We pack and move fragile museum pieces such as shells, glass and thin ceramics at our clients' sites, and we build our own handling rigs.
Our next rig has a five-fingered hand that lifts 0.5 kg. We need an air-driven soft finger for it that reports how far it has curled.

1. Quantity: 50 fingers a year.
2. Load: 0.1 kg at the fingertip, with the finger held level.
3. Motion: curl from straight through at least 150° with that load on the tip, at up to 300° per second. It must straighten by itself when vented, so that a power failure releases the piece.
4. Air: our supply is limited to 0.7 bar, with a relief valve at 0.8 bar. It arrives in soft hose of 2 mm bore.
5. Mounting: the palm has sockets 22 × 22 mm and 15 mm deep, open behind for hose and cable. The finger is bonded in and should stand 65 to 90 mm out of the socket.
6. Mass: 25 g at most, since the hand hangs on a light arm.
7. Touch: nothing rigid ahead of the socket's rear face. The surface must wipe clean and soak up nothing.
8. Curl signal: our input card measures resistance with a constant 10 mA and takes a four-pole JST SH plug. The reading must rise steadily with curl, and a piece pressing on the gripping face must not disturb it much.
9. Life: 20,000 grips before replacement. We change a finger whole.
10. Price: €150 each in the first year, with tooling included.

The designer's answer:

**What the load asks of the root**

The hardest case is a level, straight finger that starts to lift. I choose 92 mm overall, so 77 mm stands out of the 15 mm socket. The load acts 74 mm from the socket's mouth: 0.98 N × 74 mm = 73 N·mm. The finger's own weight adds about 5, so the root section must give 78 N·mm at 0.7 bar. Nearer the tip the demand falls almost in proportion to the distance.

**Bending without a joint**

A tendon finger with hinged links would carry the load easily, but its links and pins are rigid and lie where the glass touches.

A pleated air finger is soft and curls at low pressure. Its pleats trap a rigid core, though, so it is usually cast in two halves and glued, with the seam in a pressurised wall.

I choose a smooth tube with one chamber. A fabric strip in the flat belly can't lengthen, and a thread wound round the outside stops the section from swelling. Air can then only stretch the back, and the finger curls toward its belly. When the air is let out, the rubber straightens it, with no second supply. The fabric is the hinge, so there are no bearings to wear.

**A chamber that tapers with the load**

At the socket's mouth the chamber has about 162 mm², with its centre 8.6 mm from the fabric. It gives 0.07 N/mm² × 162 × 8.6 = 98 N·mm against the 78 needed. A chamber as small as the one at the tip (44 mm², lever 5 mm) would give only 15 N·mm there. At the tip itself that is enough, because the load asks about 6. So the body falls from 19 mm deep at the root to 10 mm at the tip seam. The same taper lets the casting rod draw out at the root.

The back and sides are 2 mm thick, in silicone of 10 Shore A, soft enough to stretch at this pressure. The belly is 3 mm with its fabric; it hardly stretches, so thickness costs little there. The section is cast round-sided, as air would make it, so the thread is taut from the start.

**Keeping the thread in its place**

The thread is polyester sewing thread of 0.3 mm. At 0.8 bar each strand carries about 0.08 × 14.8 mm × 3 mm / 4 = 0.9 N with the finger straight, and less than twice that when it curls, a small load for thread that breaks above 10 N. One helix alone would twist the finger, so a second pass of the other hand goes back over the first. Both have 27 turns at 3 mm pitch, after two close turns at the start of each pass. Two rows of 26 small ridges on the back edges space the turns.

A brushed film of the same silicone, 0.2 mm thick and 0.4 mm on the belly and the tip's face, locks the thread and closes the surface for wiping.

**Reading a back that stretches by more than half**

The finger bends over 68.5 mm between its solid ends. At 150° the fabric's radius is 68.5 / 2.62 = 26 mm. The back lies about 15 mm further out, so it stretches by 58%. Metal foil or copper wire can't follow that. A flex strip on the belly would not have to stretch, but it would lie under the gripping face and feel the piece as well as the curl.

I use a bought elastomer fibre of 1 mm with a 0.3 mm core of liquid gallium alloy, laid on the back as a U with legs 5 mm apart. Its sheath is 47 Shore A, to keep the core open under the thread. The fibre measures about 0.9 ohm straight (213 mm × 4.2 milliohm), and roughly doubles at 150°. Both ends come out at the root, so the metal contacts stay behind the root's face.

The signal is only 9 mV at 10 mA. Two wires therefore run to each contact, one for current and one for voltage, and the copper's resistance drops out.

**Casting fifty a year**

A steel tool for injected silicone might cost €10,000, which is €200 a finger in the first year. That alone breaks the price, so I cast in simple moulds.

The body is cast as one tube onto its fabric, round a tapering rod, between two cheeks on a flat plate. The rod is carried at both ends, so the tube is open at both ends and two caps close it. The tip cap is of the body's 10 Shore A. The root cap is of 40 Shore A, because the socket grips it. Its pilot makes the first 15 mm solid, exactly the socket's depth. At 0.8 bar the air pushes on it with 0.08 × 162 = 13 N, spread over roughly 480 mm² of bond.

Fibre, thread, hose, sleeving, connectors and adhesive are bought.

**Air in, wires out**

A silicone hose of 3 × 2 mm passes through the root cap and stands 1 mm proud in the chamber, so that adhesive can't reach its mouth. It ends in a barbed connector for 2 mm hose. A curl of 150° in half a second takes under 30 ml/s of free air. Through the connector's 1.3 mm bore that is under 23 m/s, with little pressure loss.

The fibre's legs pull on their tails as the finger curls, so a bead of adhesive pots both where they turn down the root's face. A second bead pots the upper contact. There the wire pair turns a square bend, so that a tug doesn't reach the pin. The adhesive is neutral-curing, as acid would attack wires and solder.

**Order of assembly and replacement**

1. Lay the fabric in the mould, cast the body and bond in the tip cap.
2. Push a mandrel into the open root, lay the fibre in its seat and wind both passes.
3. Draw the mandrel, bond in the root cap and brush on the coat.
4. Fit and seal the hose.
5. Thread the sleeves onto the wires, and solder these to the contacts away from the fibre, since the iron would melt it. Push the contacts in, slide the sleeves over and lay the beads.
6. Fit the hose connector and the plug.

To change a finger, pull the plug and the hose, and cut the bond in the socket.

**Check against the brief**

- Quantity, 50 a year: met by casting and hand winding, about one finger a week.
- Load, 0.1 kg level: met by calculation with the belly facing up, 98 N·mm against 78 at the worst section. With the finger on its side, to be tested.
- Curl of 150° under load: to be tested. I estimate 170° at 0.7 bar, and 220° unloaded.
- 300° per second: to be tested with your valves; the finger's own bore allows it.
- Straightens when vented: to be tested; your exhaust valve must open when power fails.
- Air supply: met, for 2 mm hose on a 2.4 mm barb. Leak-tightness at 0.8 bar is to be tested.
- Socket: met, about 20 × 20 mm over the thread in 22 × 22, with 77 mm standing out (65 to 90 asked).
- Mass, 25 g: met on an estimate of 20 g, of which 12 cm³ of cast rubber at 1.1 g/cm³ makes 13 g.
- Nothing rigid ahead of the socket's rear face: met, as all solid metal and hard plastic lie behind the root's face.
- Soaks up nothing: met ahead of the socket's rear face. The fabric's cut end would show on the tip's face as a line 10.4 × 0.5 mm. The brushed coat therefore runs on over that whole face, which is 12 mm wide at the belly, and so reaches (12 − 10.4) / 2 = 0.8 mm past each end of the line. It adds 0.4 mm to the finger's 92 mm. The fabric's other cut end, 11.9 × 0.5 mm, stays bare on the root's face at the socket's open rear, and can soak up liquid there until a bead of adhesive seals it, which isn't in the model yet. How well the ridges and the coated thread wipe clean is to be tested.
- Curl signal: the plug and the 10 mA supply are met; a steady rise, undisturbed by the grip, is to be tested. Please confirm that your card resolves 9 to 18 mV.
- 20,000 grips: to be tested. The liquid core and the lack of hinges serve it.
- €150: not costed. Moulds, fibre and hours must be priced before release. Cast parts, sewing thread and fibre bought by the metre serve it.

**Weak spots still open**

- Rubber a quarter stiffer than planned would need nearly all of the 0.7 bar for 150° unloaded and would miss it under load, so each batch needs a curl test, and a failed one must be recast in softer rubber.
- At 0.8 bar an unloaded finger may curl until its tip meets its root. Your controller must vent it beyond 220°.
- The finger sags sideways, so loads belong in the plane of the curl. If yours also come from the side, the body must be widened toward the tip.
- The thread dents the fibre and shifts the reading by a few per cent, which calibration must take up.
- The upper wire pair makes a free loop behind the socket, about 23 mm past the belly's plane, and could snag. It must be tied to the hose.
- The lower pair has no potted bend, so a snag there pulls on its pin. It needs one like the upper pair's.

design.py (build123d, millimetres) builds the pieces and their assembly, and ends with product, the parts list, where each made piece names the folder of its shop programs. Its other words: bodies: what moves as one, the first standing still; joins: how the copies of a body hold; joints: a tree, each at 0 in the pose drawn; flexible: thin and springy; couples: gears, screws, belts and cables; cables: drawn only; order: each copy with the way it comes from, and how far; show: about six seconds of the product at work; stands: false if it is held, hung or bolted down; mounted: what a wall, door or bench holds; tube: a soft hose that may be pinched shut; flexes: a piece that bends as the hinge; slings: cloth or cord fast to two bodies; part_of: the larger machine; in_place: wound, tied or threaded where it sits; yearly: how many are made in a year; spec: the ratings, loads, sizes and flows of such a product; turn: leaves its place by turning; drives: what moves each axis; tools: tool points with their payload.

FILE: design.py
"""Soft pneumatic finger: a thread-wound silicone bending actuator with a stretch-sensing fibre on its back."""
from functools import cache
from math import cos, pi, prod, radians, sin

from build123d import *


# The finger's frame: origin in the middle of the belly's root edge, x along the belly, y from belly to back, z across.
# s is the distance from the root; along the belly the fabric keeps it the same at any pressure.
# A mould gives the vented shape, so the finger stands straight here, and only the air curls it to CURL
POSE = Location((70, 54, 10.3)) * Rot(Z=-138) * Rot(Y=1.5)
LENGTH = 92
CURL = 150  # degrees from root to tip, at about 0.55 bar with no load
FULL_CURL = 220  # the controller's limit, at about 0.7 bar with no load

# Skin: depth to the back edges, crown of the back, then the widths over back edges, sides and belly.
# All of them fall toward the tip, so that the core draws out at the root.
ROOT_CAP, TIP_CAP = 4, 5.5  # the solid ends are cast apart and bonded in
TIP_SEAM = LENGTH - TIP_CAP
ROOT_END = (16.5, 2.3, 15.5, 18.6, 13.5)
ROWS = {ROOT_CAP: (16.5, 2.5, 15.5, 19, 13.5),
        32: (14, 2.4, 15.2, 18, 13.2),
        59: (13.2, 2.2, 14.4, 16.2, 12.7),
        TIP_SEAM: (8, 2, 12.5, 14, 12)}
TIP_END = (4.5, 0.5, 12.5, 13.2, 12)
LOFT_STEP = 8

WALL, CHAMBER_CORNER = 2, 1  # back and sides, in silicone of 10 Shore A
BELLY = 3  # with the fabric; it hardly stretches, so it can be stout where the grip bears
FABRIC, FABRIC_MARGIN = 0.5, 0.8  # thickness, and the rubber that covers each cut edge
ROOT_PLUG, TIP_PLUG = 11, 3  # the caps' pilots in the chamber
GLUE_GAP, LEAD_IN = 0.2, 0.5
SOLID_ROOT, SOLID_TIP = ROOT_CAP + ROOT_PLUG, TIP_SEAM - TIP_PLUG  # the finger bends between these; a hand's socket takes the first
COAT, BELLY_COAT = 0.2, 0.4  # the glossy film of the same silicone; it is thicker on the gripping face and the tip's face

# Winding, and the ridges that space it
THREAD, PITCH, TURNS = 0.3, 3, 27
CROSSINGS = [TIP_SEAM - k * PITCH for k in range(TURNS, -1, -1)]  # the two passes meet here on the upper belly edge
END_TURN, END_TURNS = 0.5, 2  # pitch and number of the close turns that each pass starts with
KNOT = 0.6
ADVANCE = (0, 0.1, 0.25, 0.275, 0.3, 0.4, 0.5)  # share of the pitch at the seven points of a section
THREAD_BEND = 0.4  # it begins to turn this far before an edge
RIDGE_HEIGHT, RIDGE_FOOT, RIDGE_TOP, RIDGE_SUNK = 1.3, (2.4, 1.2), (0.9, 0.6), 0.6

# Sensing fibre; its two tails leave the root above and below the air tube
FIBRE, LEG_GAP, FIBRE_SUNK = 1, 5, 0.3
FIBRE_CORE = 0.3
SEAT = FIBRE + 0.04  # its groove in the back
U_AT = 87  # centre of its turn on the tip
LEG_POINTS = [0, 1, ROOT_CAP, *CROSSINGS[1:-1:2], TIP_SEAM - 1, U_AT]
UPPER_TAIL = [(-2.5, 16, 4), (-1.8, 13, 5.2)]  # it ends along the root's face, heading for the belly
LOWER_TAIL = [(-2.8, 14, -3.4), (-2.6, 9, -4.8), (-1.7, 4.8, -4.3), (-2.2, 1.8, -2.7), (-3.1, 0.5, -0.3)]
TAIL_END = 2.5  # each tail ends straight, round its contact
CONTACT, CONTACT_LENGTH = 0.4, 5  # the pin stretches the fibre's bore, and so seals it
CONTACT_POINT = 0.15  # its tip is a third of that bore
SLEEVE, SLEEVE_BORE, SLEEVE_LENGTH = 1.6, 0.8, 5.5  # stretched over the fibre's end, it grips the pin and covers the soldered joint
ANCHOR = ((0.58, 1.5), (0.72, 2.1), (0.86, 1.6), (1, 0.9))  # share of the lower tail, radius of the bead there
LEG_BEAD, LEG_BEAD_AT, LEG_BEAD_HEIGHT = (9.6, 5), 16, 3.5  # round both legs where they turn down the root's face
CONTACT_BEAD, CONTACT_BEAD_HEIGHT, CONTACT_BEAD_ROUND = (14, 4), 5, 1.5  # round the upper tail and its contact

# Air supply
TUBE = 3
TUBE_BORE = 2
PORT_BORE, PORT_AT = TUBE + 2 * GLUE_GAP, 9  # its height above the belly
TUBE_PATH = [(-16, 8, 1.5), (-45, 1, 9), (-80, -8, 17)]
TUBE_END = 12  # straight, over the barb
SEAL, SEAL_HEIGHT = 6, 2
BARB, BARB_CONE, BARB_LENGTH, BARB_BORE, FLANGE, FLANGE_LENGTH = 2.4, 3, 6, 1.3, 5, 2  # for hose of 2 mm bore
RATED_BAR, PEAK_BAR = 0.7, 0.8  # the air stretches the fibre as well as the rubber

# Signal lead: two twisted pairs of enamelled AWG 32 in a silicone jacket. The jacket ends inside a bead on the root,
# and the pairs run on unbroken to the contacts.
PAIR, LEAD = 0.4, 1.5
GRIP_AT, GRIP, GRIP_LENGTH = (-1, 7.5, -6.6), 3.2, 7.5  # the bead
POTTED = 2  # of the pairs, beyond the jacket's end
PAIR_END = 1  # each pair ends straight, at its contact
PAIR_BEND, PAIR_EXIT = 1.5, (-1, 0, -0.3)  # radius of the upper pair's square bend in its bead, and its heading out of it
WIRE_SLEEVE = 1
WIRE_SLEEVE_BORE = 0.6
ARCH = [(-8.3, 4.6, 2.6), (-11.5, -1.2, -2.5), (-13.7, -5.3, -7), (-14, -9.3, -9.2), (-12.8, -12.4, -9.4)]
# The pairs' ways to the two contacts, in the finger's frame: points and headings
OVER_BEAD = [((-3.4, 5.4, -6.8), (-1, -0.5, 0.3)), ((-5.1, 3, -2.7), (-0.1, -0.5, 1)), ((-6.3, -0.3, 4.8), (-0.3, -0.5, 0.8))]
WIRE_WAY = [((-8.8, -3.4, 6), (-0.7, -0.7, 0)), ((-15.8, -9.2, 4.5), (-0.7, -0.7, -0.1)), ((-16.8, -11.7, 3), (0.35, -0.1, -1)),
            ((-13, -15, -3), (0.4, -0.4, -1)), ((-12, -22.5, -9), (0.8, -0.3, -0.3))]
LEAD_WAY = [((97, 40, LEAD / 2), (1, 0.2, 0))]
PLUG_AT, PLUG_TURN = (135, 62), 35
PLUG, PLUG_PITCH, PLUG_POLES = (5, 5, 2.8), 1, 4  # JST SH housing SHR-04V-S, for cores of AWG 32 to 28


def across(s):
    """The cross plane at s: x toward the back, y across."""
    return Plane.YZ.offset(s)


def steps(start, end):
    count = max(round((end - start) / LOFT_STEP), 3)
    return [start + (end - start) * k / count for k in range(count + 1)]


def sizes(s):
    """The skin's sizes at s: a smooth curve through the rows, which rounds off to the two ends."""
    near = min(max(s, ROOT_CAP), TIP_SEAM)
    weights = [prod((near - other) / (at - other) for other in ROWS if other != at) for at in ROWS]
    row = [sum(w * size for w, size in zip(weights, column)) for column in zip(*ROWS.values())]
    end, cap = (ROOT_END, ROOT_CAP) if s < near else (TIP_END, TIP_CAP)
    return [a + (b - a) * ((s - near) / cap) ** 2 for a, b in zip(row, end)]


def outline(s, pad=0):
    """Seven points round the section: belly edge, side, back edge, crown, and the first three mirrored; pad thickens the belly."""
    depth, crown, back, sides, belly = sizes(s)
    upper = [(-pad, belly / 2), (depth / 2, sides / 2), (depth, back / 2)]
    return [*upper, (depth + crown, 0), *[(x, -y) for x, y in reversed(upper)]]


def section(s, pad=0):
    """The whole section inside the skin. It is cast as round as the air would make it, so the thread is taut from the start."""
    points = outline(s, pad)
    with BuildSketch() as sketch:
        with BuildLine():
            for k in (0, 2, 4):
                ThreePointArc(*points[k:k + 3])
            Line(points[-1], points[0])
        make_face()
    return sketch.sketch


def chamber(s, gap=0):
    """The section of the air chamber, or of a pilot that stands in it with that gap."""
    with BuildSketch() as sketch:
        add(section(s))
        offset(amount=-(WALL + gap))
        split(bisect_by=Plane.YZ.offset(BELLY + gap))
        fillet(sketch.vertices(), CHAMBER_CORNER - gap)
    return sketch.sketch


def on_back(s, y):
    """The fibre's centre in the section at s, y from the middle of the back."""
    depth, crown, back, *_ = sizes(s)
    radius = (back ** 2 / 4 + crown ** 2) / (2 * crown)
    return depth + crown - radius + ((radius - FIBRE_SUNK) ** 2 - y ** 2) ** 0.5, y


def fabric_width(s):
    root, tip = ROOT_END[-1], TIP_END[-1]
    return root + (tip - root) * s / LENGTH - 2 * FABRIC_MARGIN


def skin(s, bed=True, seats=True):
    """The section with the fabric's bed in its belly and the two seats of the fibre in its back."""
    with BuildSketch() as sketch:
        add(section(s))
        if bed:
            Rectangle(2 * FABRIC, fabric_width(s), mode=Mode.SUBTRACT)
        if seats:
            with Locations(on_back(s, LEG_GAP / 2), on_back(s, -LEG_GAP / 2)):
                Circle(SEAT / 2, mode=Mode.SUBTRACT)
    return sketch.sketch


def lofted(profile, start, end):
    """The solid from start to end through the sections that profile(s) gives."""
    with BuildPart() as solid:
        for s in steps(start, end):
            with BuildSketch(across(s)):
                add(profile(s))
        loft()
    return solid.part


def ridges():
    """Two rows of ridges on the back edges, one ridge between the legs of each V of the winding."""
    with BuildPart() as rows:
        for s in CROSSINGS[1:-1]:
            depth, _, back, *_ = sizes(s)
            for side in (1, -1):
                for size, height in ((RIDGE_FOOT, -RIDGE_SUNK), (RIDGE_TOP, RIDGE_HEIGHT)):
                    with BuildSketch(Plane.XY.offset(side * (back / 2 + height))):
                        with Locations((s, depth + 0.1 - size[0] / 2)):
                            Rectangle(size[1], size[0])
                loft()
    return rows.part


def air_room():
    """The tapering chamber, and the parallel seat at its tip for the cap's pilot."""
    with BuildPart() as room:
        add(lofted(chamber, ROOT_CAP, SOLID_TIP))
        with BuildSketch(across(SOLID_TIP)):
            add(chamber(TIP_SEAM))
        extrude(amount=TIP_PLUG)
    return room.part


def make_chamber_body():
    """A seamless tube of 10 Shore A, cast onto the fabric."""
    with BuildPart() as body:
        add(lofted(skin, ROOT_CAP, TIP_SEAM))
        add(ridges())
        add(air_room(), mode=Mode.SUBTRACT)
    return body.part


def make_fabric():
    """Polyester mesh, yarns lengthwise: the belly can bend but not stretch."""
    with BuildPart() as fabric:
        with BuildSketch(Plane.XZ):
            Polygon(*[(s, side * fabric_width(s) / 2) for s, side in ((0, -1), (LENGTH, -1), (LENGTH, 1), (0, 1))], align=None)
        extrude(amount=-FABRIC)
    return fabric.part


def make_root_cap():
    """A plug of 40 Shore A. It makes the root solid and firm for the hand's bonded socket, which takes it over the coat."""
    with BuildPart() as cap:
        add(lofted(skin, 0, ROOT_CAP))
        nose = SOLID_ROOT - 2 * LEAD_IN
        for s, gap in ((ROOT_CAP, GLUE_GAP), (nose, GLUE_GAP), (SOLID_ROOT, GLUE_GAP + LEAD_IN)):
            with BuildSketch(across(s)):
                add(chamber(s, gap))
        loft(ruled=True)
        with Locations(Plane.YZ.reverse().shift_origin((0, PORT_AT, 0))):
            CounterSinkHole(PORT_BORE / 2, PORT_BORE / 2 + LEAD_IN, counter_sink_angle=90)  # air port
    return cap.part


def make_tip_cap():
    """The fingertip, of 10 Shore A. Its pilot is the seat's section less the glue gap, and narrows to a lead-in."""
    with BuildPart() as cap:
        add(lofted(lambda s: skin(s, seats=False), TIP_SEAM, LENGTH))
        for s, gap in ((TIP_SEAM, GLUE_GAP), (SOLID_TIP + 2 * LEAD_IN, GLUE_GAP), (SOLID_TIP, GLUE_GAP + LEAD_IN)):
            with BuildSketch(across(s)):
                add(chamber(TIP_SEAM, gap))
        loft(ruled=True)
        add(strand(arcs(on_skin(LEG_POINTS[-3:])), SEAT), mode=Mode.SUBTRACT)
    return cap.part


def coated(s):
    """The section over the coat."""
    with BuildSketch() as sketch:
        add(section(s, BELLY_COAT - COAT))
        offset(amount=COAT)
    return sketch.sketch


def make_coat():
    """The brushed film. It locks every turn of thread, and shuts the fibre into its seat from root to tip."""
    # It soaks through the thread: neither the thread's room in it nor the film on the thread's crest is drawn
    zones = ((0, ROOT_CAP), (ROOT_CAP, TIP_SEAM), (TIP_SEAM, LENGTH))
    with BuildPart() as coat:
        for zone in zones:
            add(lofted(coated, *zone))
        with BuildSketch(across(LENGTH)):
            add(coated(LENGTH))
        extrude(amount=BELLY_COAT)  # over the tip's face, where it seals the fabric's cut end
        add(strand(arcs(on_skin(LEG_POINTS[1:])), FIBRE + 2 * COAT))
        for zone in zones:
            add(lofted(section, *zone), mode=Mode.SUBTRACT)
        add(ridges(), mode=Mode.SUBTRACT)
        add(fibre(), mode=Mode.SUBTRACT)
    return coat.part


def blend(start, leaving, end, arriving):
    """Two tangent arcs from one point and heading to the next."""
    chord = end - start
    along = chord.dot(leaving + arriving)
    reach = chord.length ** 2 / (along + (along ** 2 + 2 * (1 - leaving.dot(arriving)) * chord.length ** 2) ** 0.5)
    joint = (start + end + (leaving - arriving) * reach) / 2
    first = Edge.make_tangent_arc(start, leaving, joint)
    return [first, Edge.make_tangent_arc(joint, first % 1, end)]


def arcs(points, leaving=None, arriving=None):
    """A smooth run of arcs through the points."""
    points = [Vector(point) for point in points]
    chords = [b - a for a, b in zip(points, points[1:])]
    between = [a / a.length ** 2 + b / b.length ** 2 for a, b in zip(chords, chords[1:])]
    headings = [heading.normalized() for heading in (leaving or chords[0], *between, arriving or chords[-1])]
    return [arc for k in range(len(chords)) for arc in blend(points[k], headings[k], points[k + 1], headings[k + 1])]


def run_on(edges, length):
    """The edges, and a straight end."""
    return [*edges, Edge.make_line(edges[-1] @ 1, edges[-1] @ 1 + (edges[-1] % 1) * length)]


def strand(edges, d, bore=0):
    """A round thread, fibre or hose along its path."""
    path = Wire(edges)
    with BuildPart() as swept:
        with BuildSketch(Plane(path @ 0, z_dir=path % 0)):
            Circle(d / 2)
            if bore:
                Circle(bore / 2, mode=Mode.SUBTRACT)
        sweep(path=path)
    return swept.part


def winding(crossings, lift):
    """One pass of thread: close turns, a turn from each crossing to the next, and a knot to the other pass's start.
    lift takes it over the other pass at the belly edges."""
    rest, over_fibre = 0.4 * THREAD, FIBRE / 2 - FIBRE_SUNK + 0.6 * THREAD
    edge = rest + lift
    clear = [(-edge, 0.7 * edge), (0, rest + lift / 3), (0.7 * rest, 0.8 * rest), (over_fibre, 0)]
    clear += [(x, -y) for x, y in reversed(clear[:-1])]

    def spot(s, k):
        return across(s).from_local_coords(Vector(outline(s)[k]) + Vector(clear[k]))

    close = END_TURN * (crossings[1] - crossings[0]) / PITCH
    turns = [*[crossings[0] - k * close for k in range(END_TURNS, 0, -1)], *crossings]
    spans = []
    for here, there in zip(turns, turns[1:]):
        points = [spot(here + share * (there - here), k) for k, share in enumerate(ADVANCE)]
        spans += [Edge.make_three_point_arc(*points[k:k + 3]) for k in (0, 2, 4)]
        spans.append(Edge.make_line(points[-1], spot(there + END_TURNS * close * (there == turns[-1]), 0)))
    spans = [span.trim(THREAD_BEND / span.length, 1 - THREAD_BEND / span.length) for span in spans]
    bends = [arc for a, b in zip(spans, spans[1:]) for arc in blend(a @ 1, a % 1, b @ 0, b % 0)]
    with BuildPart() as thread:
        add(strand(spans + bends, THREAD))
        with Locations(spans[-1] @ 1):
            Sphere(KNOT / 2)
    return thread.part


def make_outward_winding():
    return winding(CROSSINGS, 0)


def make_return_winding():
    """Of the other hand, so that the twists of the two passes cancel."""
    return winding(CROSSINGS[::-1], THREAD)


def on_skin(leg):
    """The fibre's way on the back: out along the upper leg, round the U, and back along the lower leg."""
    turn = [(U_AT + LEG_GAP / 2 * sin(k * pi / 4), LEG_GAP / 2 * cos(k * pi / 4)) for k in (1, 2, 3)]
    route = [*[(s, LEG_GAP / 2) for s in leg], *turn, *[(s, -LEG_GAP / 2) for s in reversed(leg)]]
    return [across(s).from_local_coords(on_back(s, y)) for s, y in route]


@cache
def fibre_way():
    """The fibre's middle part on the back, then its upper and its lower tail, each from the root outward."""
    laid = arcs(on_skin(LEG_POINTS))
    return laid, arcs([laid[0] @ 0, *UPPER_TAIL], -(laid[0] % 0), Vector(0, -1, 0)), arcs([laid[-1] @ 1, *LOWER_TAIL], laid[-1] % 1)


def tail_ends():
    """The two ends of the fibre, z pointing out of it."""
    return [Plane(tail[-1] @ 1 + (tail[-1] % 1) * TAIL_END, z_dir=tail[-1] % 1).location for tail in fibre_way()[1:]]


@cache
def fibre(bore=0):
    laid, upper, lower = fibre_way()
    return strand(laid + run_on(upper, TAIL_END) + run_on(lower, TAIL_END), FIBRE, bore)


def make_sensing_fibre():
    """An elastic sheath; its bore is full of liquid gallium alloy, from contact to contact."""
    return fibre(FIBRE_CORE)


def make_fibre_contact():
    """A wire pin, pointed at both ends: either finds the fibre's bore."""
    with BuildPart() as contact:
        with BuildSketch(Plane.XY.offset(-TAIL_END)):
            Circle(CONTACT / 2)
        extrude(amount=CONTACT_LENGTH)
        chamfer(contact.edges().filter_by(GeomType.CIRCLE), CONTACT_POINT)
    return contact.part


def make_contact_sleeve():
    # The drop of adhesive that shuts its mouth round the wires isn't drawn
    with BuildPart() as sleeve:
        with BuildSketch(Plane.XY.offset(-TAIL_END)):
            Circle(SLEEVE / 2)
            Circle(SLEEVE_BORE / 2, mode=Mode.SUBTRACT)
        extrude(amount=SLEEVE_LENGTH)
    return sleeve.part


@cache
def upper_pair_way():
    """The upper pair from its contact outward: bare round its bend in the bead, then sleeved along the arch."""
    pin = Plane(tail_ends()[0]).offset(CONTACT_LENGTH - TAIL_END)
    straight = Edge.make_line(pin.origin, pin.offset(PAIR_END).origin)
    bend = Edge.make_tangent_arc(straight @ 1, pin.z_dir, straight @ 1 + (pin.z_dir + Vector(PAIR_EXIT).normalized()) * PAIR_BEND)
    return [straight, bend], arcs([bend @ 1, *ARCH], bend % 1)


def make_wire_sleeve():
    """Fine hose over the upper pair. It begins inside the bead, so that the wires can't kink where they leave it."""
    return strand(upper_pair_way()[1], WIRE_SLEEVE, WIRE_SLEEVE_BORE)


def make_leg_anchor():
    """The bead of adhesive that pots both legs of the fibre in their bend, so that neither draws its tail in."""
    with BuildPart() as bead:
        with BuildSketch(across(0)):
            with Locations((LEG_BEAD_AT, 0)):
                SlotOverall(*LEG_BEAD, rotation=90)
        extrude(amount=-LEG_BEAD_HEIGHT)
        fillet(bead.faces().sort_by(Axis.X)[0].edges(), LEG_BEAD_HEIGHT / 2)
        add(fibre(), mode=Mode.SUBTRACT)
    return bead.part


def make_contact_anchor():
    """The bead of adhesive that pots the rest of the upper tail on the root's face, with its contact and sleeve.
    The pair turns a square bend in it, so that a pull on the wires doesn't reach the pin."""
    bend, arch = upper_pair_way()
    with BuildPart() as bead:
        with BuildSketch(across(0)):
            with Locations((UPPER_END.position.Y, UPPER_END.position.Z)):
                SlotOverall(*CONTACT_BEAD)
        extrude(amount=-CONTACT_BEAD_HEIGHT)
        fillet(bead.faces().sort_by(Axis.X)[0].edges(), CONTACT_BEAD_ROUND)
        add(make_leg_anchor(), mode=Mode.SUBTRACT)
        for potted in (fibre(), UPPER_END * make_contact_sleeve(), UPPER_END * make_fibre_contact(), strand(bend, PAIR), strand(arch, WIRE_SLEEVE)):
            add(potted, mode=Mode.SUBTRACT)
    return bead.part


def make_tail_anchor():
    """The bead of adhesive that ties the lower tail to the root's corner."""
    tail = Wire(fibre_way()[2])
    with BuildPart() as bead:
        for share, radius in ANCHOR:
            with BuildSketch(Plane(tail @ share, x_dir=(tail % share).cross(Vector(1, 0, 0)), z_dir=tail % share)):
                Circle(radius)
        loft()
        split(bisect_by=Plane.YZ, keep=Keep.BOTTOM)
        add(strand(run_on(fibre_way()[2], TAIL_END), FIBRE), mode=Mode.SUBTRACT)
    return bead.part


def make_lead_anchor():
    """The bead of adhesive that beds the lead's jacket on the root's face, and pots the pairs where they leave it."""
    with BuildPart() as bead:
        with BuildSketch(Plane(GRIP_AT, z_dir=(0, 1, 0))):
            Circle(GRIP / 2)
        extrude(amount=GRIP_LENGTH)
        fillet(bead.edges().filter_by(GeomType.CIRCLE), LEAD_IN)
        with Locations(Plane(GRIP_AT, z_dir=(0, 1, 0)).offset(GRIP_LENGTH)):
            CounterBoreHole(PAIR, LEAD / 2, GRIP_LENGTH - POTTED)
        split(bisect_by=Plane.YZ, keep=Keep.BOTTOM)
    return bead.part


@cache
def tube_path():
    """The tube stands a little proud in the chamber, so that no adhesive gets into its mouth."""
    port = Edge.make_line((SOLID_ROOT + 1, PORT_AT, 0), (-SEAL_HEIGHT, PORT_AT, 0))
    return run_on([port, *arcs([port @ 1, *TUBE_PATH], port % 1)], TUBE_END)


def make_air_tube():
    return strand(tube_path(), TUBE, TUBE_BORE)


def make_inlet_seal():
    """The adhesive round the tube: it fills the port, and ends in a fillet outside."""
    with BuildPart() as seal:
        with BuildSketch(Plane.XZ):
            with BuildLine():
                foot = Polyline((PORT_BORE / 2, SEAL_HEIGHT), (TUBE / 2, SEAL_HEIGHT), (TUBE / 2, -SOLID_ROOT), (PORT_BORE / 2, -SOLID_ROOT),
                                (PORT_BORE / 2, -LEAD_IN), (PORT_BORE / 2 + LEAD_IN, 0), (SEAL / 2, 0))
                RadiusArc(foot @ 1, foot @ 0, -SEAL)
            make_face()
        revolve(axis=Axis.Z)
    return seal.part


def make_tube_connector():
    shoulder = FLANGE_LENGTH / 2
    nose = shoulder + BARB_LENGTH
    with BuildPart() as connector:
        with BuildSketch(Plane.XZ):
            Polygon((BARB_BORE / 2, 0), (FLANGE / 2, 0), (FLANGE / 2, shoulder), (TUBE_BORE / 2, shoulder), (TUBE_BORE / 2, nose - BARB_CONE),
                    (BARB / 2, nose - BARB_CONE), ((BARB_BORE + TUBE_BORE) / 4, nose), (BARB_BORE / 2, nose), align=None)
        revolve(axis=Axis.Z)
        mirror(about=Plane.XY)
    return connector.part


def make_lead_plug():
    length, width, height = PLUG
    with BuildPart() as plug:
        Box(length, width, height, align=(Align.MIN, Align.CENTER, Align.MIN))
        with Locations((length, 0, height)), GridLocations(0, width, 1, 2):
            Box(length - 2, 0.8, height, align=(Align.MAX, Align.CENTER, Align.CENTER), mode=Mode.SUBTRACT)  # keyways
        with BuildSketch(Plane.YZ.offset(length)):
            with Locations((0, height / 2)), GridLocations(PLUG_PITCH, 0, PLUG_POLES, 1):
                Rectangle(0.5, 1)
        extrude(amount=2 - length, mode=Mode.SUBTRACT)
    return plug.part


def placed(point):
    """A point of the finger's frame in the product's."""
    return (POSE * Pos(point)).position


def way(place):
    """The z of a place in the finger's frame, as a direction of the product's."""
    return Plane(POSE * place).z_dir


def terminal(end):
    """Where a pair is soldered to the contact at that end of the fibre."""
    return (POSE * end * Pos(0, 0, CONTACT_LENGTH - TAIL_END)).position


UPPER_END, LOWER_END = tail_ends()
PORT = Plane((0, PORT_AT, 0), z_dir=(-1, 0, 0)).location
COUPLING = Plane(tube_path()[-1] @ 1, z_dir=tube_path()[-1] % 1).offset(FLANGE_LENGTH / 2).location

if __name__ == "__main__":
    contact, sleeve = make_fibre_contact(), make_contact_sleeve()
    assembly = Compound(children=[
        POSE * make_chamber_body(),  # Chamber body-1
        POSE * make_fabric(),  # Fabric-1
        POSE * make_root_cap(),  # Root cap-1
        POSE * make_tip_cap(),  # Tip cap-1
        POSE * make_outward_winding(),  # Outward winding-1
        POSE * make_return_winding(),  # Return winding-1
        POSE * make_sensing_fibre(),  # Sensing fibre-1
        POSE * make_coat(),  # Coat-1
        *[POSE * end * contact for end in (UPPER_END, LOWER_END)],  # Fibre contact
        *[POSE * end * sleeve for end in (UPPER_END, LOWER_END)],  # Contact sleeve
        POSE * make_wire_sleeve(),  # Wire sleeve-1
        POSE * make_leg_anchor(),  # Leg anchor-1
        POSE * make_contact_anchor(),  # Contact anchor-1
        POSE * make_tail_anchor(),  # Tail anchor-1
        POSE * make_lead_anchor(),  # Lead anchor-1
        POSE * make_air_tube(),  # Air tube-1
        POSE * PORT * make_inlet_seal(),  # Inlet seal-1
        POSE * COUPLING * make_tube_connector(),  # Tube connector-1
        Location(PLUG_AT, PLUG_TURN) * make_lead_plug(),  # Lead plug-1
    ])

BLUE, THREAD_COLOUR = "#0f4160 rubber", "#b99c86 plastic"
ADHESIVE = "neutral-curing (alkoxy) silicone adhesive"  # it gives off no acid onto the wires and solder that it pots
THREADS = ["Outward winding-1", "Return winding-1"]
# Cloth, cords and the rubber on them, fast to root and tip. They never hang slack: they bend with the chamber, and the fibre stretches
STRUNG = ["Fabric-1", *THREADS, "Sensing fibre-1", "Coat-1"]


def heading(direction):
    """A direction of the finger's frame in the product's."""
    return (placed(direction) - placed((0, 0, 0))).normalized()


def on_arc(s, curl):
    """Where the belly's point at s lies when the finger is curled: between its solid ends it bends into one arc."""
    radius = (SOLID_TIP - SOLID_ROOT) / radians(curl)
    turn = (min(s, SOLID_TIP) - SOLID_ROOT) / radius
    return Vector(SOLID_ROOT + radius * sin(turn), radius * (cos(turn) - 1)) + Vector(cos(turn), -sin(turn)) * max(s - SOLID_TIP, 0)


def drift(s, pivot, curl):
    """How far that point lies from where a fixed pivot would swing it."""
    return on_arc(s, curl) - Vector(pivot) - (Vector(s, 0) - Vector(pivot)).rotate(Axis.Z, -curl)


# The finger has one continuous bend and no pin. The tip turns about a pivot that moves out from the belly as the curl grows,
# and the middle turns half as far. The tip's place is true when straight and at CURL, 10 mm off between and 30 at FULL_CURL
AXIS = heading((0, 0, -1))
MIDDLE_PIVOT, TIP_PIVOT = (31, -4, 0), (50, -1, 0)
MIDDLE_SHARE = 0.5
DRIFT = drift(LENGTH, TIP_PIVOT, CURL)
DRIFT_RATE = round(DRIFT.length / CURL, 3)  # mm a degree
SPEED = 300  # degrees a second at the tip
JACKET_END = Vector(GRIP_AT) + Vector(0, POTTED)
ARCH_WAY = [(arc @ 1, -(arc % 1)) for arc in reversed([upper_pair_way()[0][-1], *upper_pair_way()[1]])]  # up through the wire sleeve


def pair(points, end):
    """One pair of the lead: out of its bead, up over the tail's bead, and into the sleeve at that end of the fibre."""
    on_root = [(JACKET_END, (0, -1, 0)), (GRIP_AT, (0, -1, 0)), *OVER_BEAD, *points]
    through = [*[(placed(at), heading(toward)) for at, toward in on_root], (terminal(end) + way(end) * PAIR_END, -way(end)), (terminal(end), -way(end))]
    return {"d": PAIR, "finish": "copper", "through": [["root", *p] for p in through]}


def moment(s, bar):
    """N m that the air gives at s: pressure x chamber area x its lever about the fabric."""
    room = chamber(s).face()
    return round(bar / 10 * room.area * (room.center().X - FABRIC / 2) / 1000, 3)


product = {
    "name": "Soft pneumatic finger with a stretch-sensing fibre",
    "yearly": 50,
    "pieces": {
        "Chamber body": {"folder": "chamber_body", "material": "silicone", "finish": BLUE},
        # Open polyester mesh
        "Fabric": {"folder": "fabric", "material": "fabric", "finish": "#5d5a50 plastic", "flexible": True},
        "Root cap": {"folder": "root_cap", "material": "silicone", "finish": BLUE},
        "Tip cap": {"folder": "tip_cap", "material": "silicone", "finish": BLUE},
        "Fibre contact": {"folder": "fibre_contact", "material": "phosphor bronze", "finish": "nickel"},
        "Contact sleeve": {"folder": "contact_sleeve", "material": "silicone", "finish": "clear"},
        "Outward winding": {"bought": f"polyester sewing thread {THREAD} mm", "material": "polyester thread", "finish": THREAD_COLOUR, "flexible": True},
        "Return winding": {"bought": f"polyester sewing thread {THREAD} mm", "material": "polyester thread", "finish": THREAD_COLOUR, "flexible": True},
        # No catalogue part: a fibre laboratory draws it from a preform, and supplies it by the metre. Its bright core is a gallium alloy
        # The sheath is hard enough to keep its core open under the winding
        "Sensing fibre": {"bought": "stretchable liquid-metal sensing fibre 1 mm, SEBS 47 Shore A", "material": "TPE", "finish": "#8fa3ab rubber", "inside": "steel", "flexible": True},
        "Coat": {"bought": "brush-on liquid silicone, 10 Shore A", "material": "silicone", "finish": "#0f4160 clear"},
        "Leg anchor": {"bought": ADHESIVE, "material": "silicone", "finish": "clear"},
        "Contact anchor": {"bought": ADHESIVE, "material": "silicone", "finish": "clear"},
        "Tail anchor": {"bought": ADHESIVE, "material": "silicone", "finish": BLUE},
        "Lead anchor": {"bought": ADHESIVE, "material": "silicone", "finish": "clear"},
        "Inlet seal": {"bought": ADHESIVE, "material": "silicone", "finish": "clear"},
        "Air tube": {"bought": "silicone hose 3 x 2 mm", "material": "silicone", "finish": "#e6d9b8 plastic", "tube": TUBE},
        "Wire sleeve": {"bought": f"silicone sleeving {WIRE_SLEEVE} x {WIRE_SLEEVE_BORE} mm", "material": "silicone", "finish": "clear", "tube": WIRE_SLEEVE},
        "Tube connector": {"bought": "straight barbed connector for 2 mm hose", "material": "PP", "finish": "white plastic"},
        "Lead plug": {"bought": "JST SH 4-pole plug, 1 A", "material": "PA6", "finish": "white plastic"},
    },
    "bodies": {
        "root": ["Root cap-1", "Air tube-1", "Inlet seal-1", "Tube connector-1", "Leg anchor-1", "Contact anchor-1", "Tail anchor-1", "Lead anchor-1", "Wire sleeve-1"],
        "middle": ["Chamber body-1", *STRUNG],
        "tip": ["Tip cap-1"],
    },
    "joins": [
        ["Fabric-1", "Chamber body-1", "overmould"],
        # The bond is uncured silicone, which vulcanises onto the rubber
        *[[cap, "Chamber body-1", "glue"] for cap in ("Root cap-1", "Tip cap-1")],
        *[["Coat-1", piece, "glue"] for piece in ("Root cap-1", "Chamber body-1", "Tip cap-1")],
        *[[thread, piece, "tie"] for thread in THREADS for piece in ("Chamber body-1", "Sensing fibre-1")],
        ["Return winding-1", "Tip cap-1", "tie"], [*THREADS, "tie"],
        ["Inlet seal-1", "Root cap-1", "glue"], ["Inlet seal-1", "Air tube-1", "glue"],
        ["Tube connector-1", "Air tube-1", "press"],
        *[[f"{bead} anchor-1", "Root cap-1", "glue"] for bead in ("Leg", "Contact", "Tail", "Lead")], ["Tail anchor-1", "Contact sleeve-2", "glue"],
        *[["Contact anchor-1", piece, "glue"] for piece in ("Leg anchor-1", "Fibre contact-1", "Contact sleeve-1", "Wire sleeve-1")],
        *[[f"{piece}-{n}", "Sensing fibre-1", "press"] for piece in ("Fibre contact", "Contact sleeve") for n in (1, 2)],
    ],
    # At 0 the finger is vented and straight: the air curls it, and the rubber opens it again.
    "joints": [
        {"name": "middle curl", "type": "hinge", "on": "root", "moves": "middle", "at": placed(MIDDLE_PIVOT), "axis": AXIS,
         "range": [0, MIDDLE_SHARE * FULL_CURL], "flexes": "Chamber body-1"},
        {"name": "curl", "type": "turn-slide", "on": "root", "moves": "tip", "at": placed(TIP_PIVOT), "about": AXIS, "axis": heading(DRIFT),
         "range": {"turn": [0, FULL_CURL], "slide": [0, DRIFT_RATE * FULL_CURL]}, "flexes": "Chamber body-1"},
    ],
    # One pressure in one rubber tube sets all three.
    "couples": [{"follows": "middle curl", "drive": "curl.turn", "ratio": MIDDLE_SHARE, "between": ["Chamber body-1", "Tip cap-1"]},
                {"follows": "curl.slide", "drive": "curl.turn", "ratio": DRIFT_RATE, "between": ["Tip cap-1", "Chamber body-1"]}],
    "slings": [[copy, "root", "tip"] for copy in STRUNG],
    # The one chamber is the only drive. Its moments are those at the pivot's section, held straight; as it closes, the rubber takes a growing share.
    # With the payload pressing on its tip it reaches CURL at the rated pressure, and FULL_CURL below the peak.
    "drives": [{"joint": "curl.turn", "by": ["Chamber body-1", "Tip cap-1"], "speed": SPEED,
                "rated": moment(TIP_PIVOT[0], RATED_BAR), "peak": moment(TIP_PIVOT[0], PEAK_BAR)}],
    "tools": [{"on": "Tip cap-1", "at": placed((LENGTH - TIP_CAP / 2, -BELLY_COAT, 0)), "payload_kg": 0.1}],  # a fifth of a hand's load
    # Supply: the finger carries no valve, board or cell; they stand on the bench, and tube and lead end at their connectors.
    # Air, up to 0.8 bar, from the bench's regulator and valves: Tube connector, Air tube, port in the Root cap, chamber. It leaves the same way.
    # The bench's inlet valve is normally shut and its exhaust normally open, so its stop button lets the finger straighten; its relief valve opens at 0.8 bar.
    # Sensor, 10 mA at under 1 V, from the bench's current source: Lead plug, one pair of the lead, Fibre contact-1, the fibre's liquid
    # core of 0.9 ohm, Fibre contact-2, the other pair, and back. One wire at each contact feeds the current, the other reads the voltage.
    "cables": [
        {"d": LEAD, "finish": "#2c3440 rubber", "through": [
            *[["root", placed(JACKET_END + Vector(0, run)), heading((0, 1, 0))] for run in (0, GRIP_LENGTH - POTTED)],
            *[["root", *p] for p in LEAD_WAY],
            ["root", (*PLUG_AT, PLUG[2] / 2), (cos(radians(PLUG_TURN)), sin(radians(PLUG_TURN)), 0)]]},
        pair([], LOWER_END),
        pair(WIRE_WAY + ARCH_WAY, UPPER_END),
    ],
    "order": [
        {"put": ["Fabric-1"]},
        {"put": ["Chamber body-1"], "in_place": "poured"},
        {"put": ["Tip cap-1"], "from": heading((1, 0, 0)), "travel": 15},
        # A mandrel of the chamber's shape is pushed in at the open root. It carries the tube while fibre and thread go on, and is drawn out again.
        {"put": ["Sensing fibre-1"], "in_place": "threaded"},  # laid into its open seat, slightly stretched
        {"put": ["Outward winding-1"], "in_place": "wound"},
        {"put": ["Return winding-1"], "in_place": "wound"},
        {"put": ["Root cap-1"], "from": way(PORT), "travel": 25},
        {"put": ["Coat-1"], "in_place": "poured"},  # brushed on while the finger turns
        {"put": ["Air tube-1"], "from": way(PORT), "travel": 25},
        {"put": ["Inlet seal-1"], "in_place": "poured"},  # the part in the port goes in wet on the tube
        # The sleeves are slid onto the pairs, and these soldered to the pins, before the pins go in: the iron would melt the fibre.
        *[{"put": [f"{piece}-{n}"], "from": way(end), "travel": 6} for n, end in ((1, UPPER_END), (2, LOWER_END)) for piece in ("Fibre contact", "Contact sleeve")],
        {"put": ["Wire sleeve-1"], "from": heading(PAIR_EXIT), "travel": 6},  # slid up along its pair
        # The adhesive inside the upper contact's sleeve goes in wet on the soldered joint
        *[{"put": [f"{bead} anchor-1"], "in_place": "poured"} for bead in ("Leg", "Contact", "Tail", "Lead")],
        {"put": ["Tube connector-1"], "from": way(COUPLING), "travel": 15},
        {"put": ["Lead plug-1"], "from": [0, 0, 1], "travel": 15},
    ],
    "show": [{"move": {"curl.turn": angle}, "seconds": seconds} for angle, seconds in ((100, 1.5), (0, 1.5), (CURL, 2), (CURL, 1))],
    "stands": False, "mounted": ["Root cap-1"], "part_of": "soft robot hand",  # at work its solid root is bonded into a socket of the hand
    "spec": {"grams": 20,
             "loads": [{"in": "Chamber body-1", "bar": PEAK_BAR}],
             # The air has one port, for in and out; the second point is the chamber's blind end
             "flows": [{"of": "air", "bar": PEAK_BAR, "in": (POSE * COUPLING * Pos(0, 0, BARB_LENGTH)).position,
                        "out": placed((SOLID_TIP - TIP_PLUG, BELLY + WALL, 0)), "bore": 1.2}]},
}
